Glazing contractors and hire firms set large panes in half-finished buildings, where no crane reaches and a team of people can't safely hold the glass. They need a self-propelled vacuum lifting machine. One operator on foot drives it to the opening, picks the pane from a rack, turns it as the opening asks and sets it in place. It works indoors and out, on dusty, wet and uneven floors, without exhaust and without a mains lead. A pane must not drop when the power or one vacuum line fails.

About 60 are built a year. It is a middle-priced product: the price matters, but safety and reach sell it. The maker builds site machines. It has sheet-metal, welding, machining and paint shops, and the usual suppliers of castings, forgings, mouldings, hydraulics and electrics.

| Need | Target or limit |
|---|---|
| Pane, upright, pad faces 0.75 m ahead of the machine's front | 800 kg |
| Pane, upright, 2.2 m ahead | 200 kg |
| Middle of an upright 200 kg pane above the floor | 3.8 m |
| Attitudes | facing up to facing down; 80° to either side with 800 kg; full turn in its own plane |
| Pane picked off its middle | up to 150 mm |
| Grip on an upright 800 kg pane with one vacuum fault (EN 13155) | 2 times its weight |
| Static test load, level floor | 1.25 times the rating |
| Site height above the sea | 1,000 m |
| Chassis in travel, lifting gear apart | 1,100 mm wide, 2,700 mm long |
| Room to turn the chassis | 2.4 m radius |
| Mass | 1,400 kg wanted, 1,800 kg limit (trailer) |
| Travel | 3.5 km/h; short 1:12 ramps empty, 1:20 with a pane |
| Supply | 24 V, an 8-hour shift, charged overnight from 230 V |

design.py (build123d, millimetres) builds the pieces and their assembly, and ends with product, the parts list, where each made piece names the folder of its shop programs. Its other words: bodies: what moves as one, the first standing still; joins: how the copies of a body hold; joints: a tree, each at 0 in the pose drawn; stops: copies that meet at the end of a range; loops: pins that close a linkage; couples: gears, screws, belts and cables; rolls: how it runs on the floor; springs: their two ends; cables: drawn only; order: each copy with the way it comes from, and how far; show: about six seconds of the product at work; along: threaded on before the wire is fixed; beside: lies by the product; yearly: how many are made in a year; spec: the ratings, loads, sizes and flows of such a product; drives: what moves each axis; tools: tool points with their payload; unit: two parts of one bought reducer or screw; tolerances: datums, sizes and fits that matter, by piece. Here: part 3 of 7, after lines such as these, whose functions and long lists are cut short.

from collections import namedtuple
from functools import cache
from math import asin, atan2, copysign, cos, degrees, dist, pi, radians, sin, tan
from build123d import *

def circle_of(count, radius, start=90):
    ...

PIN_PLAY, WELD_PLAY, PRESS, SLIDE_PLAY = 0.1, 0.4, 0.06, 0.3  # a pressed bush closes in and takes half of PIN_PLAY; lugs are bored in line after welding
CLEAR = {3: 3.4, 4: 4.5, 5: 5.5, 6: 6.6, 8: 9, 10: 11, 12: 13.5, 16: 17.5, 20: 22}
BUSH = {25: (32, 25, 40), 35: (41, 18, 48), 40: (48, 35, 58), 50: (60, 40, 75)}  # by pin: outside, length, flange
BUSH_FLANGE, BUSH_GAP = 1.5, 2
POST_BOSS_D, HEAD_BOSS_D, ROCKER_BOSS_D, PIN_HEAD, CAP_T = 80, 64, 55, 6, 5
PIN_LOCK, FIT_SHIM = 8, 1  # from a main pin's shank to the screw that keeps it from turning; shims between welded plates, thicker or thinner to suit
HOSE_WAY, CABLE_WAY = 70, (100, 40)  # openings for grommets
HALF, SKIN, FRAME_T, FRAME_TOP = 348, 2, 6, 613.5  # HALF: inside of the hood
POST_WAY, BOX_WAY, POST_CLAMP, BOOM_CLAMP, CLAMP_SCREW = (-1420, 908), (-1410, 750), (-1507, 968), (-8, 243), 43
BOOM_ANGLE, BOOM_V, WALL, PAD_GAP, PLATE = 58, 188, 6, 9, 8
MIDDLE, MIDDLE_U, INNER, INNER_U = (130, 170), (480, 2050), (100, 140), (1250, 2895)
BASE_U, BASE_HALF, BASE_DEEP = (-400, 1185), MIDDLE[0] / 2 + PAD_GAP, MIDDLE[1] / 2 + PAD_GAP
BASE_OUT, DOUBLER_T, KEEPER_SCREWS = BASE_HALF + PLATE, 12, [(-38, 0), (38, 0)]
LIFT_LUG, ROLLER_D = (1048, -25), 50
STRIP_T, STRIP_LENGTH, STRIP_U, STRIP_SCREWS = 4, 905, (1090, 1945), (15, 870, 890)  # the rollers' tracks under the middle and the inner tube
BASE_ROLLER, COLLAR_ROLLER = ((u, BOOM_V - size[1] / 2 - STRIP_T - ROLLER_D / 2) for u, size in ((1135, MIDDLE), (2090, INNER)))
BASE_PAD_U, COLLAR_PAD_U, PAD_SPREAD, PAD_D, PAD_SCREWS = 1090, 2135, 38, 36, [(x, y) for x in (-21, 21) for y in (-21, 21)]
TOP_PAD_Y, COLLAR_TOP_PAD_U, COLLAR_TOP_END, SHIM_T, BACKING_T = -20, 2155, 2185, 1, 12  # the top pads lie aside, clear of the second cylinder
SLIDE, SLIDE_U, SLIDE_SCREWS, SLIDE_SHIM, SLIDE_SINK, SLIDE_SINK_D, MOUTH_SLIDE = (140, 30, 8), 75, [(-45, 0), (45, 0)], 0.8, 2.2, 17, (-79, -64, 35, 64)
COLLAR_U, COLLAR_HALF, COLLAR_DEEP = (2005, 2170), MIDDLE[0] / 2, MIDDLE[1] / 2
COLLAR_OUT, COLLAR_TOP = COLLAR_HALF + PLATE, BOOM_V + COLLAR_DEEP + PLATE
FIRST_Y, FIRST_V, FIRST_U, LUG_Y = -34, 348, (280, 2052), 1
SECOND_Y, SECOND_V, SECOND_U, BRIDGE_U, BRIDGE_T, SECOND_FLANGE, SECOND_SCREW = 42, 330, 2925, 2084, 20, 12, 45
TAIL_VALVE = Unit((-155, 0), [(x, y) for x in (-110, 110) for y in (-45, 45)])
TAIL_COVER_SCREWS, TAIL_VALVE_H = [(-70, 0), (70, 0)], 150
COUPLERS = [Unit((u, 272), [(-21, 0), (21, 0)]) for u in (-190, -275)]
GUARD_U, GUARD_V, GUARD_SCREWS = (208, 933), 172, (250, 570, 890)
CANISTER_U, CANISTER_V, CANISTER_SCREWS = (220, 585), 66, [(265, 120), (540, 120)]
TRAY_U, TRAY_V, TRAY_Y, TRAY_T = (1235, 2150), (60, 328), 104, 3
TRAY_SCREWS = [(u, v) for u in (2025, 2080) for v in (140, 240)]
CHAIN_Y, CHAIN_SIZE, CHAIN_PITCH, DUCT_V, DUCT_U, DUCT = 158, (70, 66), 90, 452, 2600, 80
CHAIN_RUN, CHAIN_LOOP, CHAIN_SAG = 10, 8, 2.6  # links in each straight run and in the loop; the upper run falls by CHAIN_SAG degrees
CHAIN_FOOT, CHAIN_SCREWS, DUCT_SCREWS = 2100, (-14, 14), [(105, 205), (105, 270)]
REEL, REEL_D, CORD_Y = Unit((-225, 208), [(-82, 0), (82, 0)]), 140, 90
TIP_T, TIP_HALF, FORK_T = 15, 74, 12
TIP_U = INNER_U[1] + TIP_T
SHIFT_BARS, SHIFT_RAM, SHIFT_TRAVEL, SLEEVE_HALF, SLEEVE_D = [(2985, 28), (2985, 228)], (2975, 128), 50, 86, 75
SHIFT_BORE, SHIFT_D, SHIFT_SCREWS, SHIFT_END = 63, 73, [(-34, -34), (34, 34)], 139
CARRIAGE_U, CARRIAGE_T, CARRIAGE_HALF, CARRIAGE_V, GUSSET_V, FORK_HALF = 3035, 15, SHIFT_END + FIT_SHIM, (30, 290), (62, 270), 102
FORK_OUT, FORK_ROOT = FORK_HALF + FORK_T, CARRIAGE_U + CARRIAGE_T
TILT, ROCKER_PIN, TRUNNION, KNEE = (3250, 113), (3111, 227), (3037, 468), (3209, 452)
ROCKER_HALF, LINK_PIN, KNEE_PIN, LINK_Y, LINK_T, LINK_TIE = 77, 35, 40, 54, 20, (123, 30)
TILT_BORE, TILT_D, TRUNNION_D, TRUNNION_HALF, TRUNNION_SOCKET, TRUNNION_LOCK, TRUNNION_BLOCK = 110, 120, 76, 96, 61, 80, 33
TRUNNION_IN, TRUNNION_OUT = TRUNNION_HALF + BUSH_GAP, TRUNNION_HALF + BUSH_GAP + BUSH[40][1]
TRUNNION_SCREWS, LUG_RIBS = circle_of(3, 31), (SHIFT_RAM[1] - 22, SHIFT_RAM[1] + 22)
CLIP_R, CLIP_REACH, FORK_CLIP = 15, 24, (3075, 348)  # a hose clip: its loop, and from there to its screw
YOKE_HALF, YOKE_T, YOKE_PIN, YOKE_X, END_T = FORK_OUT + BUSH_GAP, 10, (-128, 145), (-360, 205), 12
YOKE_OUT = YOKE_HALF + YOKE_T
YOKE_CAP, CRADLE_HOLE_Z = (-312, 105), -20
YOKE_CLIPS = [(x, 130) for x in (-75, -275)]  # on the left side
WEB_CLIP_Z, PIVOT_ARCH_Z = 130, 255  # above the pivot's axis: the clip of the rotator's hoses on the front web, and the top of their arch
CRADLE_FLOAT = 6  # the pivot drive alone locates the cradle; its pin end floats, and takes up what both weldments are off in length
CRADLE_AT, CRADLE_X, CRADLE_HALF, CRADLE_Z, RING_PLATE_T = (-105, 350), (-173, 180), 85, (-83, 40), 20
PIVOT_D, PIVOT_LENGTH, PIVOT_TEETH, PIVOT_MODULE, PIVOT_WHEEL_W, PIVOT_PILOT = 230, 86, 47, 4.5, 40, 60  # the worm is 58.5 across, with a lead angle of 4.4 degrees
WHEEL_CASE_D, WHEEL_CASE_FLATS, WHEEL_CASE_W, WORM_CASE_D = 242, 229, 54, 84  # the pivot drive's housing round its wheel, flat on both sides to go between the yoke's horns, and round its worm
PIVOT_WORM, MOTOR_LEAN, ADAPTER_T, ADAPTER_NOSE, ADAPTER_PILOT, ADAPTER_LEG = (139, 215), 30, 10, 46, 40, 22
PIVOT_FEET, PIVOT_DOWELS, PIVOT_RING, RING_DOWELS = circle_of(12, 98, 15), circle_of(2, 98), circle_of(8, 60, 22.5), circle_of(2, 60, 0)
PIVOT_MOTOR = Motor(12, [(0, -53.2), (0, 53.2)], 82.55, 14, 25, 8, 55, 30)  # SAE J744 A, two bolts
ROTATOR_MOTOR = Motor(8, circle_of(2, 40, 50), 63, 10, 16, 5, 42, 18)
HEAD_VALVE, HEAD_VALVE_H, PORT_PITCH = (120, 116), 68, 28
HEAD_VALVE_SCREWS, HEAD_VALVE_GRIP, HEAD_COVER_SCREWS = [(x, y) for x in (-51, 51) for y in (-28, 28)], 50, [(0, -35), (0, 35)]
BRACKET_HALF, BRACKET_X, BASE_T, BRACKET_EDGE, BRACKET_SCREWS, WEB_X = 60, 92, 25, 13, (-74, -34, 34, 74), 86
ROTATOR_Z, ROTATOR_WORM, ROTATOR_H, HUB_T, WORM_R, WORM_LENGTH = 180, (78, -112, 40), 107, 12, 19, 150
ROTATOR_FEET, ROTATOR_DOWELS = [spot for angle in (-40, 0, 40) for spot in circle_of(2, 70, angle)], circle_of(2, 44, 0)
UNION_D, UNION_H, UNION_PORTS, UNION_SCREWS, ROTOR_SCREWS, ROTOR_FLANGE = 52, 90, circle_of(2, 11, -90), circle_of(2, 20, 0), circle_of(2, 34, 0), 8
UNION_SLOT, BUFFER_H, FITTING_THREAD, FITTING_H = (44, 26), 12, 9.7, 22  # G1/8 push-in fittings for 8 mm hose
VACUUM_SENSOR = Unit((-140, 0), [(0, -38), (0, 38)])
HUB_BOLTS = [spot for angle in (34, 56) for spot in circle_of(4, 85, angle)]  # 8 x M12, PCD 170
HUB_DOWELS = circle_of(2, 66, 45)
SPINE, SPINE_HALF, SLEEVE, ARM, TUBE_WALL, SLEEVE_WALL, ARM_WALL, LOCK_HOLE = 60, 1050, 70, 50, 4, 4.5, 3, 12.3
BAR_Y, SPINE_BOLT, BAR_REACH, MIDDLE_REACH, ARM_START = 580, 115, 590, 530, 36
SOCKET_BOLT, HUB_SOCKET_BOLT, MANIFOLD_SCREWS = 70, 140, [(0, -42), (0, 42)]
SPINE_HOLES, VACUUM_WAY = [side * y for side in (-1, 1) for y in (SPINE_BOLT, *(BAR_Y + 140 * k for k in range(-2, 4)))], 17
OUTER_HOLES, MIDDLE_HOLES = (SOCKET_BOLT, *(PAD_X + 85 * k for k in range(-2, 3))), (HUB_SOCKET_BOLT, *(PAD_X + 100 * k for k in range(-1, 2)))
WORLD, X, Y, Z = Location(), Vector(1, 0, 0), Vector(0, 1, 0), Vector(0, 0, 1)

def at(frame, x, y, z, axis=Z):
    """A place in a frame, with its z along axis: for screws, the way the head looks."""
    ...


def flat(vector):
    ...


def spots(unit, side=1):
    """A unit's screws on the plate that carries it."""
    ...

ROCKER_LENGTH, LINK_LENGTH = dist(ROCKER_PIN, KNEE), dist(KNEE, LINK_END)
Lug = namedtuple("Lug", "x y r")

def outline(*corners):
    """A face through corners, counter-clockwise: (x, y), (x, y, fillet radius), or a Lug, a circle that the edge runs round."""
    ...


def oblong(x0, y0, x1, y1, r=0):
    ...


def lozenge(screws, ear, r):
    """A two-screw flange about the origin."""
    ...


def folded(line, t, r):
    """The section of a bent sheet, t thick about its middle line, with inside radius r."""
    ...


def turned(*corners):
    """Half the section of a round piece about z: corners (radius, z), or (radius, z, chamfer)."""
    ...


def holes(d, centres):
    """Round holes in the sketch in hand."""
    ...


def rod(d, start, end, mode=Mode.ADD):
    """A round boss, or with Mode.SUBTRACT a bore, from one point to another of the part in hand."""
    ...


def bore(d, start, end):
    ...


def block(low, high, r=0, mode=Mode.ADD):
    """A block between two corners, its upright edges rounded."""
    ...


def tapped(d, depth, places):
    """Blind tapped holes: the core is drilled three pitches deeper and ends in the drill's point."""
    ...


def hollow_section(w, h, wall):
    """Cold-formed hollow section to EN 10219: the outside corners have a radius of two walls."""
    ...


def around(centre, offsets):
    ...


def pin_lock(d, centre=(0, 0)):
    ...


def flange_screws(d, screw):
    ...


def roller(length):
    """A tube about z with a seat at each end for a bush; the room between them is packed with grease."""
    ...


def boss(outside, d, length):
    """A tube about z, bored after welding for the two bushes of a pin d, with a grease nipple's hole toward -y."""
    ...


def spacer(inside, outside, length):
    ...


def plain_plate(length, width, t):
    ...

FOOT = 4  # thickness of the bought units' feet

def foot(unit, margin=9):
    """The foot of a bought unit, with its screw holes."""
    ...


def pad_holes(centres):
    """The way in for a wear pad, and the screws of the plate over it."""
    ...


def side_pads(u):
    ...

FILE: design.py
def base_side(fittings):
    top, low = BOOM_V + BASE_DEEP + PLATE + 5, BOOM_V - BASE_DEEP - WALL - 8
    with BuildPart() as plate:
        with BuildSketch():
            add(outline((BASE_U[0], 118, 8), Lug(0, 0, 108), (190, low, 70), (935, low, 70), Lug(*LIFT_LUG, 46), Lug(*BASE_ROLLER, 38), (BASE_U[1], 115, 10), (BASE_U[1], top, 5),
                        (365, top, 40), Lug(238, 420, 48), (130, top, 40), (BASE_U[0], top, 8)))
            holes(50, [(0, 0)])
            holes(40, [LIFT_LUG])
            holes(25, [BASE_ROLLER])
            holes(36, [(238, 420)])  # lifting eye
            pad_holes(side_pads(BASE_PAD_U))
            holes(30, [(FIRST_U[0], FIRST_V)])
            if fittings:
                holes(6, [(u, GUARD_V) for u in GUARD_SCREWS] + CANISTER_SCREWS + [BOOM_CLAMP] + spots(COUPLERS[0]) + spots(COUPLERS[1]))
            else:
                holes(6, [pin_lock(40, LIFT_LUG), *spots(REEL)])
        extrude(amount=PLATE / 2, both=True)
    return plate.part


def make_right_base_side():
    return base_side(True)


def make_left_base_side():
    return base_side(False)


def make_base_top():
    with BuildPart() as plate:
        with BuildSketch():
            add(oblong(BASE_U[0], -BASE_HALF, BASE_U[1], BASE_HALF))
            pad_holes([(BASE_PAD_U, TOP_PAD_Y)])
            holes(6, spots(TAIL_VALVE))
        extrude(amount=PLATE)
    return plate.part


BASE_BOTTOM_U = (-320, 1095)


def make_base_bottom():
    return plain_plate(BASE_BOTTOM_U[1] - BASE_BOTTOM_U[0], 2 * BASE_HALF, WALL)


def make_base_end():
    return plain_plate(2 * BASE_HALF, 154, WALL)


def make_pivot_doubler():
    with BuildPart() as plate:
        with BuildSketch():
            Circle(82)
            holes(50, [(0, 0)])
            holes(6, [pin_lock(50)])
            holes(8, KEEPER_SCREWS)
        extrude(amount=DOUBLER_T)
    return plate.part


def make_pin_keeper():
    with BuildPart() as plate:
        with BuildSketch():
            add(outline(Lug(*KEEPER_SCREWS[0], 12), Lug(0, -4, 24), Lug(*KEEPER_SCREWS[1], 12), Lug(0, 4, 24)))
            holes(CLEAR[10], [(0, 0)])
            holes(CLEAR[8], KEEPER_SCREWS)
        extrude(amount=CAP_T)
    return plate.part


def cylinder_lug(foot_v, *front):
    with BuildPart() as plate:
        with BuildSketch():
            add(outline((-40, foot_v - FIRST_V), *front, Lug(0, 0, 32)))
            holes(30, [(0, 0)])
        extrude(amount=PLATE / 2, both=True)
    return plate.part


def make_anchor_lug():
    top = BOOM_V + BASE_DEEP + PLATE
    return cylinder_lug(top, (36, top - FIRST_V))


def make_collar_lug():
    """Its front edge props the bridge."""
    front = BRIDGE_U - FIRST_U[1]
    return cylinder_lug(COLLAR_TOP, (front, COLLAR_TOP - FIRST_V), (front, 20, 5))


def make_base_roller():
    return roller(2 * (BASE_HALF - BUSH_GAP))


def make_collar_roller():
    return roller(2 * (COLLAR_HALF - BUSH_GAP))


def wear_pad(reach):
    """It lies behind a shim, and ends at reach below its plate; grease comes through its middle."""
    r = PAD_D / 2 - 0.1
    with BuildPart() as pad:
        revolve(turned((3, -reach), (r, -reach, 2), (r, -SHIM_T, 0.5), (3, -SHIM_T)), Axis.Z)
    return pad.part


def make_base_pad():
    return wear_pad(PLATE + PAD_GAP - SLIDE_PLAY)


def make_collar_pad():
    return wear_pad(PLATE + WALL + PAD_GAP - SLIDE_PLAY)


def make_tail_slide():
    """It lies on its shim; the screws' heads sit well below its face."""
    with BuildPart() as strip:
        block((-SLIDE[0] / 2, -SLIDE[1] / 2, 0), (SLIDE[0] / 2, SLIDE[1] / 2, SLIDE[2]), 4)
        with Locations(*[(x, y, SLIDE[2]) for x, y in SLIDE_SCREWS]):
            CounterSinkHole(CLEAR[6] / 2, SLIDE_SINK_D / 2, counter_sink_angle=90)
    return strip.part


def make_slide_shim():
    with BuildPart() as shim:
        with BuildSketch():
            RectangleRounded(*SLIDE[:2], 4)
            holes(CLEAR[6], SLIDE_SCREWS)
        extrude(amount=SLIDE_SHIM)
    return shim.part


def mouth_plate(t):
    """It lines a side of a section's mouth; the two round wear pads pass through it and key it."""
    with BuildPart() as plate:
        with BuildSketch():
            add(oblong(*MOUTH_SLIDE, 6))
            holes(PAD_D, [(0, -PAD_SPREAD), (0, PAD_SPREAD)])
        extrude(amount=t / 2, both=True)
    return plate.part


def make_mouth_slide():
    return mouth_plate(SLIDE[2])


def make_mouth_shim():
    return mouth_plate(SLIDE_SHIM)


def make_collar_packer():
    return mouth_plate(WALL)


def make_pad_shim():
    """The play of each pad and slide is set with shims, thicker or thinner to suit the tubes."""
    with BuildPart() as shim:
        with BuildSketch():
            Circle(PAD_D / 2 - 0.2)
            holes(10, [(0, 0)])
        extrude(amount=SHIM_T)
    return shim.part


def make_pad_plate():
    with BuildPart() as plate:
        with BuildSketch():
            RectangleRounded(60, 60, 4)
            holes(6, [(0, 0)])
            holes(CLEAR[8], PAD_SCREWS)
        extrude(amount=BACKING_T)
    return plate.part


def make_tail_valve():
    """Valve block for both telescope cylinders."""
    with BuildPart() as valve:
        extrude(foot(TAIL_VALVE), amount=FOOT + 1)
        block((-95, -40, 0), (95, 40, 85), 4)
        for x in (-30, 30):
            rod(38, (x, -76, 50), (x, 76, 50))
            rod(22, (x + 45, 0, 85), (x + 45, 0, 112))
        rod(24, (95, 0, 50), (135, 0, 50))
        for x, y in TAIL_COVER_SCREWS:
            rod(16, (x, y + 25, 85), (x, y + 25, TAIL_VALVE_H))
            bore(6, (x, y + 25, TAIL_VALVE_H - 14), (x, y + 25, TAIL_VALVE_H))
    return valve.part


def make_tail_cover():
    side = BASE_OUT + 2
    with BuildPart() as cover:
        extrude(Plane.YZ * folded([(-side, 14), (-side, TAIL_VALVE_H + 1), (side, TAIL_VALVE_H + 1), (side, 14)], SKIN, SKIN), amount=150, both=True)
        extrude([Plane.XZ * oblong(40, 40, 130, 115, 20), Plane.XZ * oblong(-130, 105, -20, 135, 10)], amount=100, both=True, mode=Mode.SUBTRACT)
        with Locations(*around((0, 25), TAIL_COVER_SCREWS)):
            Hole(CLEAR[6] / 2)
    return cover.part


def make_hydraulic_coupler():
    """Quick coupler on a block with a foot; it points to -y."""
    with BuildPart() as coupler:
        extrude(foot(COUPLERS[0]), amount=FOOT)
        block((-12, -12, 0), (12, 30, 36), 4)
        rod(18, (0, 30, 22), (0, 75, 22))
        rod(30, (0, -10, 22), (0, -72, 22))
        rod(18, (0, -72, 22), (0, -95, 22))
        for y, length in ((62, 20), (-76, 12)):  # swivel nuts
            extrude(Plane.XZ.offset(-y) * Pos(0, 22) * Face(Wire.make_polygon(circle_of(6, 14))), amount=length, dir=-Y)
    return coupler.part


def make_hose_guard():
    """A trough on the boom's side; z = 0 is the side plate and y = 0 its screws."""
    with BuildPart() as guard:
        extrude(Plane.YZ.offset(GUARD_U[0]) * folded([(22, 1), (-30, 1), (-30, 55), (26, 55)], SKIN, SKIN), amount=GUARD_U[1] - GUARD_U[0], dir=X)
        for u in GUARD_SCREWS:
            bore(CLEAR[6], (u, 0, 0), (u, 0, 5))
            bore(13, (u, 0, 50), (u, 0, 60))
    return guard.part


def make_canister():
    """Tube for the handbook, with two feet."""
    with BuildPart() as tube:
        rod(72, (CANISTER_U[0], CANISTER_V, 40), (CANISTER_U[1], CANISTER_V, 40))
        rod(80, (CANISTER_U[0], CANISTER_V, 40), (CANISTER_U[0] + 70, CANISTER_V, 40))
        for u, v in CANISTER_SCREWS:
            block((u - 16, CANISTER_V + 10, 0), (u + 16, v + 13, FOOT), 6)
            block((u - 16, CANISTER_V + 10, 0), (u + 16, CANISTER_V + 30, 30))
            bore(CLEAR[6], (u, v, 0), (u, v, FOOT))
    return tube.part


def make_boom_sensor():
    """Cord reel that reads the boom's length, with an inclinometer inside; its cord leaves toward -x."""
    with BuildPart() as reel:
        extrude(foot(REEL), amount=FOOT)
        revolve(turned((0, 0), (REEL_D / 2, 0), (REEL_D / 2, 42, 6), (36, 42), (36, 66, 4), (0, 66)), Axis.Z)
        rod(12, (0, BOOM_V - REEL.at[1], CORD_Y - BASE_OUT), (-REEL_D / 2 - 12, BOOM_V - REEL.at[1], CORD_Y - BASE_OUT))
    return reel.part


# ---------------------------------------------------------------- sliding sections


def slide_places(size, tail):
    """On a tube along x: two slides above, two below and two on each side, each at the edge of its flat, next to a wall that carries it."""
    u, (y, z) = tail + SLIDE_U, (side / 2 - 2 * WALL - SLIDE[1] / 2 for side in size)
    return ([at(WORLD, u, k * y, side * size[1] / 2, side * Z) for side in (1, -1) for k in (-1, 1)]
            + [at(WORLD, u, side * size[0] / 2, k * z, side * Y) for side in (-1, 1) for k in (-1, 1)])


def strip_place(size, start):
    """Under a tube along x, looking down."""
    return Pos(start, 0, -size[1] / 2) * Rot(180, 0, 0)


def sliding_tube(size, ends, strip):
    with BuildPart() as tube:
        extrude(Plane.YZ.offset(ends[0]) * hollow_section(*size, WALL), amount=ends[1] - ends[0])
        with Locations(*slide_places(size, ends[0])), Locations(*SLIDE_SCREWS):
            Hole(3, WALL + 1)
        with Locations(strip_place(size, strip)), Locations(*[(x, 0) for x in STRIP_SCREWS]):
            Hole(3, WALL + 1)
    return tube.part


def make_middle_tube():
    return sliding_tube(MIDDLE, MIDDLE_U, STRIP_U[0])


def make_inner_tube():
    return sliding_tube(INNER, INNER_U, STRIP_U[1])


def wear_strip(size):
    """A roller's track, as wide as the tube's flat. Its screws lie beyond the roller's travel; the rear one is in a slot, so that the tube can flex."""
    half = size[0] / 2 - 2 * WALL
    with BuildPart() as strip:
        with BuildSketch():
            add(oblong(0, -half, STRIP_LENGTH, half, 6))
            holes(CLEAR[6], [(x, 0) for x in STRIP_SCREWS[1:]])
            with Locations((STRIP_SCREWS[0], 0)):
                SlotCenterToCenter(3, CLEAR[6], mode=Mode.SUBTRACT)
        extrude(amount=STRIP_T)
    return strip.part


def make_middle_strip():
    return wear_strip(MIDDLE)


def make_inner_strip():
    return wear_strip(INNER)


def tail_plate(size):
    """Welded into a tube's tail, it keeps the walls flat under the slides; its hole drains and vents the tube."""
    with BuildPart() as plate:
        with BuildSketch():
            RectangleRounded(*(side - 2 * WALL - WELD_PLAY / 2 for side in size), WALL)
            holes(40, [(0, 0)])
        extrude(amount=PLATE)
    return plate.part


def make_middle_tail_plate():
    return tail_plate(MIDDLE)


def make_inner_tail_plate():
    return tail_plate(INNER)


def collar_side(lug):
    back, front = COLLAR_U
    top = [(2100, COLLAR_TOP, 12), Lug(FIRST_U[1], FIRST_V, 34), (back, COLLAR_TOP)] if lug else [(back, COLLAR_TOP, 4)]
    with BuildPart() as plate:
        with BuildSketch():
            add(outline((back, 90, 12), Lug(*COLLAR_ROLLER, 38), (front, 105, 12), (front, COLLAR_TOP, 4), *top))
            holes(25, [COLLAR_ROLLER])
            pad_holes(side_pads(COLLAR_PAD_U))
            holes(*((30, [(FIRST_U[1], FIRST_V)]) if lug else (6, TRAY_SCREWS)))
        extrude(amount=PLATE / 2, both=True)
    return plate.part


def make_right_collar_side():
    return collar_side(True)


def make_left_collar_side():
    return collar_side(False)


def make_collar_top():
    with BuildPart() as plate:
        with BuildSketch():
            add(oblong(COLLAR_U[0], -COLLAR_HALF, COLLAR_TOP_END, COLLAR_HALF))
            pad_holes([(COLLAR_TOP_PAD_U, TOP_PAD_Y)])
        extrude(amount=PLATE)
    return plate.part


def make_collar_bottom():
    return plain_plate(MIDDLE_U[1] - COLLAR_U[0], 2 * COLLAR_HALF, PLATE)


def make_collar_bridge():
    low = COLLAR_TOP - SECOND_V
    with BuildPart() as plate:
        with BuildSketch():
            add(outline((-62, low), (COLLAR_OUT - SECOND_Y, low), (62, -12, 10), (62, 18, 12), (-62, 18, 12)))
            with Locations((0, 30)):
                SlotCenterToCenter(60, 60.6, rotation=90, mode=Mode.SUBTRACT)
            holes(12, [(-SECOND_SCREW, 0), (SECOND_SCREW, 0)])
        extrude(amount=BRIDGE_T)
    return plate.part


def make_chain_tray():
    """A channel that carries the energy chain on its upper flange and the hoses on its lower one."""
    web, lip, (low, high) = TRAY_Y + TRAY_T / 2, CHAIN_Y + 40, TRAY_V
    with BuildPart() as tray:
        extrude(Plane.YZ.offset(TRAY_U[0]) * folded([(lip, low + TRAY_T / 2), (web, low + TRAY_T / 2), (web, high - TRAY_T / 2), (lip, high - TRAY_T / 2)], TRAY_T, 5), amount=TRAY_U[1] - TRAY_U[0], dir=X)
        for u, v in TRAY_SCREWS:
            bore(CLEAR[6], (u, TRAY_Y, v), (u, TRAY_Y + TRAY_T, v))
        for y in CHAIN_SCREWS:
            bore(CLEAR[6], (CHAIN_FOOT, CHAIN_Y + y, high - TRAY_T), (CHAIN_FOOT, CHAIN_Y + y, high))
        extrude([Plane.XZ.offset(-TRAY_Y) * oblong(u, 125, u + 200, 265, 40) for u in (1280, 1520, 1760)], amount=-TRAY_T, mode=Mode.SUBTRACT)
        extrude(Plane.XZ.offset(-TRAY_Y) * oblong(COLLAR_PAD_U - 36, BOOM_V - 74, TRAY_U[1] + 20, BOOM_V + 74, 12), amount=-TRAY_T, mode=Mode.SUBTRACT)  # way to the wear pads
    return tray.part


def make_tray_standoff():
    return spacer(CLEAR[6], 24, TRAY_Y - COLLAR_OUT)


def chain_places():
    """Each joint of the energy chain, with x along the next link: back along the tray, round the loop, and forward into the duct."""
    places = [Pos(CHAIN_FOOT, CHAIN_Y, TRAY_V[1] + CHAIN_SIZE[1] / 2) * Rot(0, 180, 0)]
    turns = {CHAIN_RUN: 60, CHAIN_RUN + 1: 60, CHAIN_RUN + 2: 60 + CHAIN_SAG}
    for k in range(1, 2 * CHAIN_RUN + CHAIN_LOOP + 1):
        places.append(places[-1] * Pos(CHAIN_PITCH, 0, 0) * Rot(0, turns.get(k, 0), 0))
    return places


CHAIN_END = flat(chain_places()[-1].position)


def chain_links(count):
    """Links in a row along x: each has inner cheeks with pins behind, outer cheeks with eyes in front, and two crossbars."""
    half, r = CHAIN_SIZE[0] / 2, CHAIN_SIZE[1] / 2
    near, far = r + 0.3, CHAIN_PITCH - r - 0.3
    with BuildPart(mode=Mode.PRIVATE) as link:
        block((near, -half, -r), (far, half, r))
        block((near, 10 - half, 4 - r), (far, half - 10, r - 4), mode=Mode.SUBTRACT)
        for side in (-1, 1):
            extrude(Plane.XZ.offset(-side * (half - 7.6)) * outline(Lug(0, 0, r), (far, -r), (far, r)), amount=2.4, both=True)
            extrude(Plane.XZ.offset(-side * (half - 2.5)) * outline((near, -r), Lug(CHAIN_PITCH, 0, r), (near, r)), amount=2.5, both=True)
            rod(20, (0, side * (half - 6), 0), (0, side * half, 0))
            bore(14, (0, side * (half - 3), 0), (0, side * half, 0))
            bore(20.2, (CHAIN_PITCH, side * (half - 5), 0), (CHAIN_PITCH, side * half, 0))
    add([Pos(k * CHAIN_PITCH, 0, 0) * link.part for k in range(count)])
    if count > 1:
        add([Solid.make_cylinder(12, 2, Plane((k * CHAIN_PITCH, side * (half - 6), 0), z_dir=side * Y)) for k in range(1, count) for side in (-1, 1)])


def make_chain_link():
    with BuildPart() as link:
        chain_links(1)
    return link.part


def make_lower_chain():  # its links are drawn as one piece
    """The run that lies on the tray, with its steel end bracket."""
    half, r = CHAIN_SIZE[0] / 2, CHAIN_SIZE[1] / 2
    with BuildPart() as chain:
        chain_links(CHAIN_RUN)
        block((-12, 8 - half, r - 12), (12, half - 8, r))
        for y in CHAIN_SCREWS:
            bore(6, (0, y, r), (0, y, r - 12))
    return chain.part


def make_upper_chain():  # its links are drawn as one piece
    """The run that ends in the duct, with a steel end bracket between two screws."""
    half, end = CHAIN_SIZE[0] / 2, CHAIN_RUN * CHAIN_PITCH
    with BuildPart() as chain:
        chain_links(CHAIN_RUN)
        for side in (-1, 1):
            rod(24, (end, side * (half - 8), 0), (end, side * (DUCT / 2 - 3.05), 0))
        bore(8, (end, -DUCT, 0), (end, DUCT, 0))
    return chain.part


def make_chain_duct():
    with BuildPart() as tube:
        extrude(Plane.YZ.offset(DUCT_U) * hollow_section(DUCT, DUCT, 3), amount=INNER_U[1] - WALL - DUCT_U)
        bore(CLEAR[8], (CHAIN_END[0], -DUCT, CHAIN_END[1] - DUCT_V), (CHAIN_END[0], DUCT, CHAIN_END[1] - DUCT_V))
    return tube.part


def make_duct_post():
    left, right = CHAIN_Y + DUCT / 2 + 7, CHAIN_Y - DUCT / 2 - 4
    with BuildPart() as plate:
        with BuildSketch():
            add(outline((80, 180, 8), (125, 180, 8), (left, DUCT_V - 50, 10), (left, DUCT_V + 47, 10), (right, DUCT_V + 47, 8), (right, 380, 20), (80, 300, 20)))
            holes(CLEAR[8], DUCT_SCREWS)
            holes(64, [(CHAIN_Y, DUCT_V)])
        extrude(amount=-WALL)
    return plate.part


# ---------------------------------------------------------------- tip, side shift and tilt linkage

TIP_TOP = 295


def make_tip_flange():
    with BuildPart() as plate:
        with BuildSketch():
            add(outline((-TIP_HALF - 8, 10, 8), (TIP_HALF + 8, 10, 8), (TIP_HALF + 8, 150, 20), (120, 180, 10), (120, TIP_TOP, 10), (-TIP_HALF - 8, TIP_TOP, 8)))
            holes(8, DUCT_SCREWS)
            with Locations((0, BOOM_V)):  # drain and vent
                SlotOverall(96, 60, rotation=90, mode=Mode.SUBTRACT)
        extrude(amount=TIP_T)
    return plate.part


def make_tip_cheek():
    with BuildPart() as plate:
        with BuildSketch():
            add(outline((TIP_U, 10), Lug(*SHIFT_BARS[0], 46), Lug(*SHIFT_BARS[1], 46), (3005, 318, 25), Lug(SECOND_U, SECOND_V, 33), (INNER_U[1], TIP_TOP), (TIP_U, TIP_TOP)))
            holes(SLEEVE_D + WELD_PLAY, SHIFT_BARS)
            holes(SHIFT_D + WELD_PLAY, [SHIFT_RAM])
            holes(8, around(SHIFT_RAM, SHIFT_SCREWS))
            holes(30, [(SECOND_U, SECOND_V)])
        extrude(amount=FORK_T / 2, both=True)
    return plate.part


def make_shift_sleeve():
    return boss(SLEEVE_D, 50, 2 * SLEEVE_HALF)


def make_carriage_plate():
    half = CARRIAGE_HALF + CARRIAGE_T
    with BuildPart() as plate:
        with BuildSketch():
            add(oblong(-half, CARRIAGE_V[0], half, CARRIAGE_V[1], 4))
            with Locations((0, sum(CARRIAGE_V) / 2)):
                RectangleRounded(130, 120, 35, mode=Mode.SUBTRACT)
        extrude(amount=CARRIAGE_T)
    return plate.part

def make_carriage_gusset():
    """It leads the bars' load from a lug into a fork; x runs along the boom, y outward."""
    wide = CARRIAGE_HALF + CARRIAGE_T - FORK_OUT - 3
    with BuildPart() as plate:
        with BuildSketch():
            add(outline((0, 0), (50, 0), (50, 10), (10, wide), (0, wide)))
        extrude(amount=FORK_T / 2, both=True)
    return plate.part


def make_lug_rib():
    """A pair stiffens each lug beside the shift rod's screw; x runs along the boom, y outward."""
    length = CARRIAGE_U - SHIFT_RAM[0]
    with BuildPart() as plate:
        with BuildSketch():
            add(outline((0, 0), (length, 0), (length, 10), (25, 25, 20), (0, 25, 8)))
        extrude(amount=PLATE / 2, both=True)
    return plate.part


def make_carriage_lug():
    with BuildPart() as plate:
        with BuildSketch():
            add(outline(Lug(*SHIFT_BARS[0], 44), (CARRIAGE_U, CARRIAGE_V[0] - 10), (CARRIAGE_U, CARRIAGE_V[1] - 8), Lug(*SHIFT_BARS[1], 44), (2975, 172, 12), Lug(*SHIFT_RAM, 23), (2975, 84, 12)))
            holes(50, SHIFT_BARS)
            holes(CLEAR[12] + 1.5, [SHIFT_RAM])
        extrude(amount=CARRIAGE_T / 2, both=True)
    return plate.part


def make_carriage_fork():  # the trunnion's horn has a heel that is welded on the carriage plate's top edge
    with BuildPart() as plate:
        with BuildSketch():
            add(outline((FORK_ROOT, 45), (3140, 82, 60), Lug(*TILT, 48), (3205, 215, 60), (3160, 350, 60), Lug(*TRUNNION, 50), (CARRIAGE_U, CARRIAGE_V[1]), (FORK_ROOT, CARRIAGE_V[1])))
            holes(HEAD_BOSS_D + WELD_PLAY, [TILT])
            holes(LINK_PIN, [ROCKER_PIN])
            holes(TRUNNION_D + WELD_PLAY, [TRUNNION])
            holes(50, [(3147, 150)])
            holes(6, [FORK_CLIP])
        extrude(amount=FORK_T / 2, both=True)
    return plate.part


def make_tilt_boss():
    return boss(HEAD_BOSS_D, 40, 2 * FORK_OUT)


def make_trunnion_boss():
    """Along z, bored in line with its twin once both are welded in."""
    seat, r = BUSH[40][0] / 2, TRUNNION_D / 2
    with BuildPart() as piece:
        revolve(turned((seat, TRUNNION_IN, 1), (r, TRUNNION_IN, 1), (r, TRUNNION_OUT, 1), (seat, TRUNNION_OUT, 1)), Axis.Z)
        tapped(6, 12, [Pos(x, y, TRUNNION_OUT) for x, y in TRUNNION_SCREWS])
    return piece.part


def make_trunnion_cover():
    with BuildPart() as cover:
        with BuildSketch():
            Circle(TRUNNION_D / 2)
            holes(CLEAR[6], TRUNNION_SCREWS)
            holes(6, [(0, 0)])
        extrude(amount=WALL)
    return cover.part


def make_rocker_plate():
    with BuildPart() as plate:
        with BuildSketch():
            add(outline(Lug(0, 0, 40), Lug(ROCKER_LENGTH, 0, 35)))
            holes(ROCKER_BOSS_D + WELD_PLAY, [(0, 0)])
            holes(KNEE_PIN, [(ROCKER_LENGTH, 0)])
            holes(6, [(ROCKER_LENGTH - pin_lock(KNEE_PIN)[1], 0)])
        extrude(amount=FORK_T / 2, both=True)
    return plate.part


def make_rocker_boss():
    return boss(ROCKER_BOSS_D, LINK_PIN, 2 * (FORK_HALF - BUSH_GAP))


def make_tilt_link():
    with BuildPart() as plate:
        with BuildSketch():
            add(outline(Lug(0, 0, 37), (LINK_TIE[0], 2, 300), Lug(LINK_LENGTH, 0, 34), (LINK_TIE[0], 66, 300)))
            holes(BUSH[KNEE_PIN][0], [(0, 0)])
            holes(BUSH[LINK_PIN][0], [(LINK_LENGTH, 0)])
            holes(CLEAR[12], [LINK_TIE])
        extrude(amount=LINK_T / 2, both=True)
    return plate.part


def make_link_tie():
    with BuildPart() as tie:
        revolve(turned((0, -LINK_Y), (15, -LINK_Y, 0.5), (15, LINK_Y, 0.5), (0, LINK_Y)), Axis.Z)
        tapped(12, 23, [at(WORLD, 0, 0, side * LINK_Y, side * Z) for side in (-1, 1)])
    return tie.part


def make_link_boss():
    length, seat = YOKE_HALF - LINK_Y - LINK_T - BUSH_GAP, LINK_PIN / 2
    with BuildPart() as piece:
        revolve(turned((seat, 0, 1), (ROCKER_BOSS_D / 2, 0, 1), (ROCKER_BOSS_D / 2, length, 1), (seat, length, 1)), Axis.Z)
    return piece.part


# ---------------------------------------------------------------- yoke, cradle and rotator

YOKE_FLOOR_X, YOKE_FLOOR_Z, YOKE_FLOOR_T, BELLY = (-290, 90), 205, 5, [(52, 114), (134, 156)]
ADAPTER_LEGS = circle_of(2, PIVOT_MOTOR.screws[1][1], -90 - MOTOR_LEAN)
MOTOR_PAD, MOTOR_FACE = YOKE_HALF - 1, YOKE_OUT + 1 + ADAPTER_T  # from the middle to the drive's pad, and to the motor's flange


def make_yoke_side():
    back, front = YOKE_X
    with BuildPart() as plate:
        with BuildSketch():
            add(outline(Lug(0, 0, 46), (55, 105, 50), (148, 152, 20), (front, 230, 15), (front, 395, 8), (160, 395, 10), (75, 215, 50), (-280, 215, 25), (-325, 412, 10),
                        (back - 8, 412, 10), (back - 8, 195, 25), (-322, 72, 25), (-115, 92, 45)))
            holes(40, [(0, 0)])
            holes(6, [pin_lock(40), *YOKE_CLIPS])
            holes(LINK_PIN, [YOKE_PIN])
            holes(56, [(-217, 155), (-19, 150)])
            holes(ADAPTER_NOSE + 3, [PIVOT_WORM])
            holes(ADAPTER_LEG + 3, around(PIVOT_WORM, ADAPTER_LEGS))
            holes(10, [YOKE_CAP])
        extrude(amount=YOKE_T / 2, both=True)
    return plate.part


def make_yoke_floor():
    with BuildPart() as plate:
        with BuildSketch():
            add(oblong(YOKE_FLOOR_X[0], -YOKE_HALF, YOKE_FLOOR_X[1], YOKE_HALF))
            holes(120, [(-195, 0), (5, 0)])
        extrude(amount=YOKE_FLOOR_T)
    return plate.part


def make_yoke_belly():
    with BuildPart() as plate:
        with BuildSketch():
            Rectangle(round(dist(*BELLY)), 2 * YOKE_HALF)
            holes(40, [(0, 70 * k) for k in (-1, 0, 1)])
        extrude(amount=WALL / 2, both=True)
    return plate.part


def make_yoke_pin_end():
    with BuildPart() as plate:
        with BuildSketch():
            add(oblong(-YOKE_HALF, -150, YOKE_HALF, 54))
            holes(40, [(0, 0)])
            holes(8, flange_screws(40, 8))
            with Locations((0, -98)):
                SlotOverall(160, 60, mode=Mode.SUBTRACT)
        extrude(amount=END_T)
    return plate.part


def make_yoke_drive_end():
    with BuildPart() as plate:
        with BuildSketch():
            add(outline((-YOKE_HALF, -118), (YOKE_HALF, -118), (YOKE_HALF, PIVOT_D / 2, 90), (-YOKE_HALF, PIVOT_D / 2, 90)))
            holes(CLEAR[12], PIVOT_FEET)
            holes(12, PIVOT_DOWELS)
            holes(6, HEAD_VALVE_SCREWS)
            holes(100, [(0, 0)])
            SlotOverall(150, 30, rotation=90, mode=Mode.SUBTRACT)  # the ring's screws are turned in line with it for the key
        extrude(amount=-END_T)
    return plate.part


# Along the cradle: where the pivot drive stands on the yoke, its ring's face and back, and its worm
PIVOT_FACE, RING_FACE, PIVOT_MIDDLE = YOKE_X[1] - END_T - CRADLE_AT[0], CRADLE_X[1] + RING_PLATE_T, PIVOT_WORM[0] - CRADLE_AT[0]
RING_BACK, PIVOT_WHEEL_R, PIVOT_CENTRES = RING_FACE + 80, PIVOT_TEETH * PIVOT_MODULE / 2, CRADLE_AT[1] - PIVOT_WORM[1]
PIVOT_WORM_R, PIVOT_WORM_HALF, ENCODER = PIVOT_CENTRES - PIVOT_WHEEL_R, MOTOR_FACE - PIVOT_MOTOR.socket, Vector(0, sin(radians(35)), cos(radians(35)))


def make_pivot_drive():  # wheel and worm are drawn at their pitch circles
    """Enclosed worm slewing drive about x, open at the back; its worm lies along y, and an encoder reads its ring."""
    x, z, half = PIVOT_MIDDLE, -PIVOT_CENTRES, PIVOT_WHEEL_W / 2 + 0.1
    with BuildPart() as drive:
        with BuildSketch(Plane.YZ.offset(x)):
            Circle(WHEEL_CASE_D / 2)
            Rectangle(WHEEL_CASE_FLATS, 2 * WHEEL_CASE_D, mode=Mode.INTERSECT)
        extrude(amount=WHEEL_CASE_W / 2, both=True)
        rod(PIVOT_D, (PIVOT_FACE - PIVOT_LENGTH, 0, 0), (PIVOT_FACE, 0, 0))
        rod(WORM_CASE_D, (x, -MOTOR_PAD, z), (x, MOTOR_PAD, z))
        extrude(Plane.XZ.offset(MOTOR_PAD) * Pos(x, z) * lozenge(ADAPTER_LEGS, 13, 37), amount=22, dir=Y)
        rod(36, x * X, x * X + ENCODER * (PIVOT_D / 2 + 22))
        bore(150.2, (PIVOT_FACE - PIVOT_LENGTH, 0, 0), (PIVOT_FACE, 0, 0))
        bore(2 * PIVOT_WHEEL_R + 1, (x - half, 0, 0), (x + half, 0, 0))
        bore(2 * PIVOT_WORM_R + 0.1, (x, -PIVOT_WORM_HALF - 0.1, z), (x, PIVOT_WORM_HALF + 0.1, z))
        bore(ADAPTER_PILOT, (x, -MOTOR_PAD, z), (x, 0, z))
        for a, b in around((x, z), ADAPTER_LEGS):
            bore(12, (a, -MOTOR_PAD, b), (a, 21 - MOTOR_PAD, b))
        for y, z in PIVOT_FEET + PIVOT_DOWELS:
            bore(12, (PIVOT_FACE, y, z), (PIVOT_FACE - 21, y, z))
    return drive.part


def make_motor_adapter():
    """It centres the motor on the pivot drive and stands on the drive's pad, clear of the yoke's side; z = 0 is the motor's flange."""
    pad = MOTOR_PAD - MOTOR_FACE
    with BuildPart() as adapter:
        extrude(lozenge(PIVOT_MOTOR.screws, 13, 45), amount=ADAPTER_T, dir=-Z)
        rod(ADAPTER_NOSE, (0, 0, 0), (0, 0, pad))
        rod(ADAPTER_PILOT - 0.04, (0, 0, 0), (0, 0, pad - 6))
        for x, y in PIVOT_MOTOR.screws:
            rod(ADAPTER_LEG, (x, y, 0), (x, y, pad))
            bore(CLEAR[12], (x, y, 0), (x, y, pad))
        bore(PIVOT_MOTOR.pilot + 0.05, (0, 0, 0), (0, 0, -6.5))
        Hole(16.5)
    return adapter.part


def worm(motor, r, length):
    """Along -z from its motor's flange, with a keyed socket."""
    seat, mouth, floor = motor.shaft / 2, -motor.socket, -motor.reach - 3
    with BuildPart() as piece:
        revolve(turned((seat, mouth), (r, mouth), (r, mouth - length), (0, mouth - length), (0, floor), (seat, floor)), Axis.Z)
        block((0, -motor.key / 2, floor), (seat + 3.3, motor.key / 2, mouth), mode=Mode.SUBTRACT)
    return piece.part


def make_pivot_worm():
    return worm(PIVOT_MOTOR, PIVOT_WORM_R, 2 * PIVOT_WORM_HALF)


def make_rotator_worm():
    return worm(ROTATOR_MOTOR, WORM_R, WORM_LENGTH)


def make_pivot_ring():
    half = PIVOT_WHEEL_W / 2
    with BuildPart() as ring:
        rod(PIVOT_PILOT - 0.04, (RING_FACE - 5, 0, 0), (RING_FACE, 0, 0))
        rod(160, (RING_FACE, 0, 0), (PIVOT_FACE - PIVOT_LENGTH - 0.2, 0, 0))
        rod(150, (RING_FACE, 0, 0), (RING_BACK, 0, 0))
        rod(2 * PIVOT_WHEEL_R - 0.2, (PIVOT_MIDDLE - half, 0, 0), (PIVOT_MIDDLE + half, 0, 0))
        bore(90, (RING_FACE + 8, 0, 0), (RING_BACK, 0, 0))
        for y, z in PIVOT_RING:
            bore(CLEAR[16], (RING_FACE, y, z), (RING_BACK, y, z))
        for y, z in RING_DOWELS:
            bore(12, (RING_FACE, y, z), (RING_FACE + 22, y, z))
    return ring.part


def motor_flange(motor, ear, r):
    with BuildSketch() as sketch:
        add(lozenge(motor.screws, ear, r))
        holes(CLEAR[motor.screw], motor.screws)
    return sketch.sketch


def motor_bore(motor):
    """The flange's pilot, and the room for shaft and rotor."""
    rod(motor.pilot, (0, 0, 0), (0, 0, -6))
    bore(motor.shaft + 0.1, (0, 0, -6), (0, 0, 60))
    bore(2 * motor.shaft + 0.2, (0, 0, 59.9), (0, 0, 80.1))


MOTOR_PORTS, SMALL_MOTOR_PORTS = [(56, 0, z) for z in (62, 98)], [(0, -38, z) for z in (74, 100)]  # the small motor's look toward the cradle, so that its hoses swing clear of the yoke
BANJO_D, PIVOT_VALVE_T, PIVOT_VALVE_PORT = 21, 30, 30  # G1/2


def make_orbital_motor():
    with BuildPart() as motor:
        extrude(motor_flange(PIVOT_MOTOR, 13, 45), amount=PIVOT_MOTOR.flange)
        rod(72, (0, 0, 0), (0, 0, 45))
        block((-46, -43, 45), (46, 43, 126), 38)
        revolve(turned((0, 126), (26, 126), (26, 132, 2), (9, 132), (9, 128), (0, 128)), Axis.Z)
        for port in MOTOR_PORTS:
            rod(30, (0, 0, port[2]), port)
            bore(BANJO_D, port, Vector(port) - 15 * X)
        motor_bore(PIVOT_MOTOR)
    return motor.part


def make_pivot_valve():
    """Counterbalance valves that lie on the motor's ports, with no hose between: the motor can't run ahead of its oil."""
    (x, _, low), (_, _, high) = MOTOR_PORTS
    with BuildPart() as valve:
        block((x, -20, low - 18), (x + PIVOT_VALVE_T, PIVOT_VALVE_PORT + 12, high + 18), 2)
        for port in MOTOR_PORTS:
            rod(20, Vector(port) + (PIVOT_VALVE_T / 2, -20, 0), Vector(port) + (PIVOT_VALVE_T / 2, -40, 0))
            bore(BANJO_D + 0.4, port, Vector(port) + PIVOT_VALVE_T * X)
    return valve.part


def make_banjo_bolt():
    with BuildPart() as bolt:
        with BuildSketch():
            RegularPolygon(13.5, 6, major_radius=False)
        extrude(amount=8)
        revolve(turned((0, -PIVOT_VALVE_T - 12), (BANJO_D / 2, -PIVOT_VALVE_T - 12, 1), (BANJO_D / 2, 0), (0, 0)), Axis.Z)
    return bolt.part


def make_rotator_motor():
    with BuildPart() as motor:
        extrude(motor_flange(ROTATOR_MOTOR, 10, 35), amount=ROTATOR_MOTOR.flange)
        revolve(turned((0, 0), (30, 0), (30, 115, 3), (0, 115)), Axis.Z)
        for port in SMALL_MOTOR_PORTS:
            rod(20, (0, 0, port[2]), port)
        motor_bore(ROTATOR_MOTOR)
    return motor.part


def motor_shaft(motor):
    """A motor's rotor, and its shaft with a key to ISO 773."""
    r, key = motor.shaft / 2 - 0.01, motor.key / 2 - 0.01
    with BuildPart() as shaft:
        revolve(turned((0, -motor.reach), (r, -motor.reach, 1), (r, 60), (motor.shaft, 60), (motor.shaft, 80), (0, 80)), Axis.Z)
        block((0, -key, 3 - motor.reach), (r + 0.4 * motor.key, key, -motor.socket - 2))
    return shaft.part


def make_motor_shaft():
    return motor_shaft(PIVOT_MOTOR)


def make_rotator_shaft():
    return motor_shaft(ROTATOR_MOTOR)


def make_head_valve():
    """Valve block for side shift, tilt, pivot and rotation; it stands on the yoke's end at z = 0, with eight ports in one end face and two in the other."""
    w, d = HEAD_VALVE[0] / 2, HEAD_VALVE[1] / 2
    with BuildPart() as valve:
        block((-w, -d, 0), (w, d, HEAD_VALVE_H), 3)
        for k in range(4):
            rod(26, (-w - 40, PORT_PITCH * (k - 1.5), 44), (w + 40, PORT_PITCH * (k - 1.5), 44))
        with Locations(*[(x, y, HEAD_VALVE_H) for x, y in HEAD_VALVE_SCREWS]):
            CounterBoreHole(CLEAR[6] / 2, 5.5, HEAD_VALVE_H - HEAD_VALVE_GRIP)
        for x, y in HEAD_COVER_SCREWS:
            bore(6, (x, y, HEAD_VALVE_H - 14), (x, y, HEAD_VALVE_H))
    return valve.part


def make_head_guard():
    side, top = YOKE_HALF + 4, HEAD_VALVE_H + SKIN / 2
    with BuildPart() as guard:
        extrude(Plane.XZ * folded([(-side, 4), (-side, top), (side, top), (side, 4)], SKIN, SKIN), amount=68, both=True)
        extrude([Plane.YZ * oblong(y, 16, y + 46, 52, 10) for y in (-54, 8)], amount=side + 5, both=True, mode=Mode.SUBTRACT)
        with Locations(*HEAD_COVER_SCREWS):
            Hole(CLEAR[6] / 2)
    return guard.part


def make_cradle_channel():
    side, top = CRADLE_HALF - WALL / 2, CRADLE_Z[1] - WALL / 2
    with BuildPart() as channel:
        extrude(Plane.YZ.offset(CRADLE_X[0]) * folded([(-side, CRADLE_Z[0]), (-side, top), (side, top), (side, CRADLE_Z[0])], WALL, PLATE + 1), amount=CRADLE_X[1] - CRADLE_X[0], dir=X)
        for x, d in ((-105, 36), (0, 10), (105, 36)):
            bore(d, (x, -100, CRADLE_HOLE_Z), (x, 100, CRADLE_HOLE_Z))
        for x, y in spots(VACUUM_SENSOR):
            bore(6, (x, y, 0), (x, y, CRADLE_Z[1]))
    return channel.part


def make_cradle_floor():
    """It closes the channel, so that the cradle carries the pivot's torque as a box."""
    return plain_plate(CRADLE_X[1] - CRADLE_X[0], 2 * (CRADLE_HALF - WALL), TUBE_WALL)


def make_cradle_pin_end():
    with BuildPart() as plate:
        with BuildSketch():
            add(oblong(-CRADLE_HALF, CRADLE_Z[0], CRADLE_HALF, CRADLE_Z[1], 3))
            holes(HEAD_BOSS_D + WELD_PLAY, [(0, 0)])
        extrude(amount=-END_T)
    return plate.part


def make_cradle_drive_end():
    with BuildPart() as plate:
        with BuildSketch():
            add(outline((-CRADLE_HALF, CRADLE_Z[0], 3), (CRADLE_HALF, CRADLE_Z[0], 3), (CRADLE_HALF, CRADLE_Z[1], 15), Lug(0, 0, 80), (-CRADLE_HALF, CRADLE_Z[1], 15)))
            holes(PIVOT_PILOT, [(0, 0)])
            holes(16, PIVOT_RING)
            holes(12, RING_DOWELS)
        extrude(amount=RING_PLATE_T)
    return plate.part


CRADLE_BOSS_X = YOKE_X[0] + END_T + BUSH_GAP + CRADLE_FLOAT - CRADLE_AT[0]


def make_cradle_boss():
    length, seat = CRADLE_X[0] - CRADLE_BOSS_X + 8, BUSH[40][0] / 2
    with BuildPart() as piece:
        revolve(turned((seat, -length, 1), (HEAD_BOSS_D / 2, -length, 1), (HEAD_BOSS_D / 2, 0, 1), (seat, 0, 1)), Axis.Z)
    return piece.part


BASE_HALF_WIDTH, BRACKET_HOLES = BRACKET_HALF - FIT_SHIM, [(x, -BRACKET_EDGE) for x in BRACKET_SCREWS]


def make_rotator_bracket():
    with BuildPart() as plate:
        with BuildSketch():
            add(oblong(-BRACKET_X, CRADLE_Z[1] - ROTATOR_Z, BRACKET_X, 0, 3))
            holes(CLEAR[12], BRACKET_HOLES)
            holes(12, [(0, -BRACKET_EDGE)])
            holes(24, [(x, -90) for x in (-50, 0, 50)])
        extrude(amount=YOKE_T / 2, both=True)
    return plate.part


def make_bracket_web():
    """Two of these close the brackets to a box, and the rotator's base rests on them."""
    with BuildPart() as plate:
        with BuildSketch():
            add(oblong(-BRACKET_HALF, CRADLE_Z[1], BRACKET_HALF, ROTATOR_Z - BASE_T))
            holes(HOSE_WAY, [(0, CRADLE_Z[1] + 50)])
            holes(6, [(side * CLIP_REACH, WEB_CLIP_Z) for side in (-1, 1)])  # for the hose clip, whichever way round the web is welded in
        extrude(amount=WALL / 2, both=True)
    return plate.part


def make_bracket_shim():
    with BuildPart() as shim:
        with BuildSketch():
            add(oblong(-BRACKET_X, -BASE_T, BRACKET_X, 0))
            holes(CLEAR[12], [(0, -BRACKET_EDGE), *BRACKET_HOLES])
        extrude(amount=FIT_SHIM / 2, both=True)
    return shim.part


def make_rotator_base():
    with BuildPart() as plate:
        with BuildSketch():
            Rectangle(2 * BRACKET_X, 2 * BASE_HALF_WIDTH)
            holes(CLEAR[12], ROTATOR_FEET)
            holes(10, ROTATOR_DOWELS)
            SlotOverall(*UNION_SLOT, rotation=90, mode=Mode.SUBTRACT)
            holes(CLEAR[5], UNION_SCREWS)
        extrude(amount=-BASE_T)
        tapped(12, 20, [at(WORLD, x, side * BASE_HALF_WIDTH, z, side * Y) for x, z in BRACKET_HOLES for side in (-1, 1)])
        bore(12, (0, -BASE_HALF_WIDTH, -BRACKET_EDGE), (0, BASE_HALF_WIDTH, -BRACKET_EDGE))
    return plate.part


def make_rotator():  # wheel and worm are drawn at their pitch circles
    """Enclosed worm slewing drive about z, with a hollow middle for the rotary union."""
    (x, y, z), mouth = ROTATOR_WORM, ROTATOR_WORM[0] - ROTATOR_MOTOR.socket
    with BuildPart() as drive:
        rod(210, (0, 0, 0), (0, 0, 80))
        rod(68, (-150, y, z), (x, y, z))
        extrude(Plane.YZ.offset(x) * Pos(y, z) * lozenge(ROTATOR_MOTOR.screws, 10, 36), amount=18, dir=-X)
        for plug in (-70, 0):
            rod(22, (plug, y, z), (plug, y - 42, z))
        bore(150.2, (0, 0, 50), (0, 0, 80))
        bore(UNION_D + 12, (0, 0, 0), (0, 0, 80))
        bore(2 * (-y - WORM_R) + 1, (0, 0, z - 12.1), (0, 0, z + 12.1))
        bore(2 * WORM_R + 0.1, (mouth + 0.1, y, z), (mouth - 0.1 - WORM_LENGTH, y, z))
        bore(24, (x, y, z), (0, y, z))
        bore(ROTATOR_MOTOR.pilot + 0.05, (x, y, z), (x - 6.5, y, z))
        for a, b in around((y, z), ROTATOR_MOTOR.screws):
            bore(8, (x, a, b), (x - 18, a, b))
        for d, centres in ((12, ROTATOR_FEET), (10, ROTATOR_DOWELS)):
            for a, b in centres:
                bore(d, (a, b, 0), (a, b, 22))
    return drive.part


def make_rotator_ring():
    wheel, z = -ROTATOR_WORM[1] - WORM_R - 0.1, ROTATOR_WORM[2]
    with BuildPart() as ring:
        revolve(turned((45, z - 12), (wheel, z - 12), (wheel, z + 12), (75, z + 12), (75, 80.2), (97, 80.2), (97, ROTATOR_H, 2), (45, ROTATOR_H)), Axis.Z)
        for x, y in HUB_BOLTS:
            bore(12, (x, y, ROTATOR_H - 22), (x, y, ROTATOR_H))
        for x, y in HUB_DOWELS:
            bore(10, (x, y, ROTATOR_H - 15), (x, y, ROTATOR_H))
    return ring.part


def make_rotary_union():
    """Its housing rides on the rotor, and two rubber buffers only keep it from turning. A port for each vacuum circuit lies level with the base's underside."""
    with BuildPart() as union:
        revolve(turned((0, BUFFER_H), (UNION_D / 2, BUFFER_H, 1), (UNION_D / 2, UNION_H, 1), (12.05, UNION_H), (12.05, 28), (0, 28)), Axis.Z)
        with BuildSketch(Plane.XY.offset(BUFFER_H)):
            SlotOverall(*(size - 6 for size in UNION_SLOT), rotation=90)
        extrude(amount=-BUFFER_H - BASE_T)
        for x, y in UNION_PORTS:
            bore(FITTING_THREAD, (x, y, -BASE_T), (x, y, 8 - BASE_T))
        for x, y in UNION_SCREWS:
            bore(5, (x, y, BUFFER_H), (x, y, BUFFER_H + 10))
    return union.part


def make_union_buffer():
    """Rubber buffer with a stud above and a nut below."""
    with BuildPart() as buffer:
        revolve(turned((2.5, 0), (7, 0), (7, BUFFER_H), (2.5, BUFFER_H), (2.5, BUFFER_H + 8, 0.4), (0, BUFFER_H + 8), (0, 6), (2.5, 6)), Axis.Z)
    return buffer.part


LONG_FITTING_H = HUB_T + SLEEVE + 8


def make_push_fitting(high):
    """Push-in fitting with a release ring on its top."""
    with BuildPart() as fitting:
        with BuildSketch():
            RegularPolygon(6.5, 6, major_radius=False)
        extrude(amount=6)
        revolve(turned((0, -6), (FITTING_THREAD / 2, -6, 0.5), (FITTING_THREAD / 2, 1), (6.4, 1), (6.4, high - 4), (5, high - 4), (5, high - 2), (7, high - 2), (7, high), (0, high)), Axis.Z)
        Hole(2.5)
    return fitting.part


def make_union_rotor():
    """It is screwed to the hub plate, and has a port for each circuit in its top."""
    with BuildPart() as rotor:
        with BuildSketch(Plane.XY.offset(ROTATOR_H)):
            add(lozenge(ROTOR_SCREWS, 6, 24))
            holes(CLEAR[5], ROTOR_SCREWS)
        extrude(amount=-ROTOR_FLANGE)
        rod(24, (0, 0, 29), (0, 0, ROTATOR_H))
        rod(40, (0, 0, UNION_H + 0.5), (0, 0, ROTATOR_H))
        for x, y in UNION_PORTS:
            bore(FITTING_THREAD, (x, y, ROTATOR_H), (x, y, ROTATOR_H - 8))
    return rotor.part


SENSOR_STUB = (34, 12, 22)


def make_vacuum_sensor():
    """Both circuits pass through it along x, each by a pressure cell of its own."""
    x, y, z = SENSOR_STUB
    with BuildPart() as sensor:
        extrude(foot(VACUUM_SENSOR), amount=FOOT)
        block((-20, -28, 0), (20, 28, 36), 4)
        for side in (-1, 1):
            rod(8, (-x, side * y, z), (x, side * y, z))
    return sensor.part


# ---------------------------------------------------------------- pad frame


def square_tube(size, start, end, bolts=(), wall=SLEEVE_WALL):
    """A square tube along x, drilled through along z."""
    with BuildPart() as tube:
        extrude(Plane.YZ.offset(start) * hollow_section(size, size, wall), amount=end - start)
        for x in bolts:
            bore(LOCK_HOLE, (x, 0, -size), (x, 0, size))
    return tube.part


def make_hub_plate():
    with BuildPart() as plate:
        with BuildSketch():
            Circle(102)
            holes(CLEAR[12], HUB_BOLTS)
            holes(40, [(0, 0)])
            holes(10, HUB_DOWELS)
            holes(5, ROTOR_SCREWS)
        extrude(amount=HUB_T)
    return plate.part


def make_hub_sleeve():
    with BuildPart() as tube:
        add(square_tube(SLEEVE, -SPINE_BOLT - 20, SPINE_BOLT + 20, (-SPINE_BOLT, SPINE_BOLT)))
        with Locations(*[(x, 0) for _, x in UNION_PORTS]):
            Hole(VACUUM_WAY / 2)
        for _, x in MANIFOLD_SCREWS:
            bore(6, (x, 0, 0), (x, 0, SLEEVE))
    return tube.part


def make_hub_socket():
    return square_tube(SPINE, SLEEVE / 2, HUB_SOCKET_BOLT + 25, [HUB_SOCKET_BOLT])


def make_spine():
    with BuildPart() as tube:
        add(square_tube(SPINE, -SPINE_HALF, SPINE_HALF, SPINE_HOLES, TUBE_WALL))
        with Locations(*[(x, 0) for _, x in UNION_PORTS]):
            Hole(VACUUM_WAY / 2)
    return tube.part


def make_cross_sleeve():
    return square_tube(SLEEVE, -45, 45, [0])


def make_cross_socket():
    return square_tube(SPINE, SLEEVE / 2, SOCKET_BOLT + 25, [SOCKET_BOLT])


def make_outer_arm():
    return square_tube(ARM, ARM_START, BAR_REACH, OUTER_HOLES, ARM_WALL)


def make_middle_arm():
    return square_tube(ARM, ARM_START, MIDDLE_REACH, MIDDLE_HOLES, ARM_WALL)


def make_pad_slider():
    return square_tube(SPINE, -35, 35, [0])
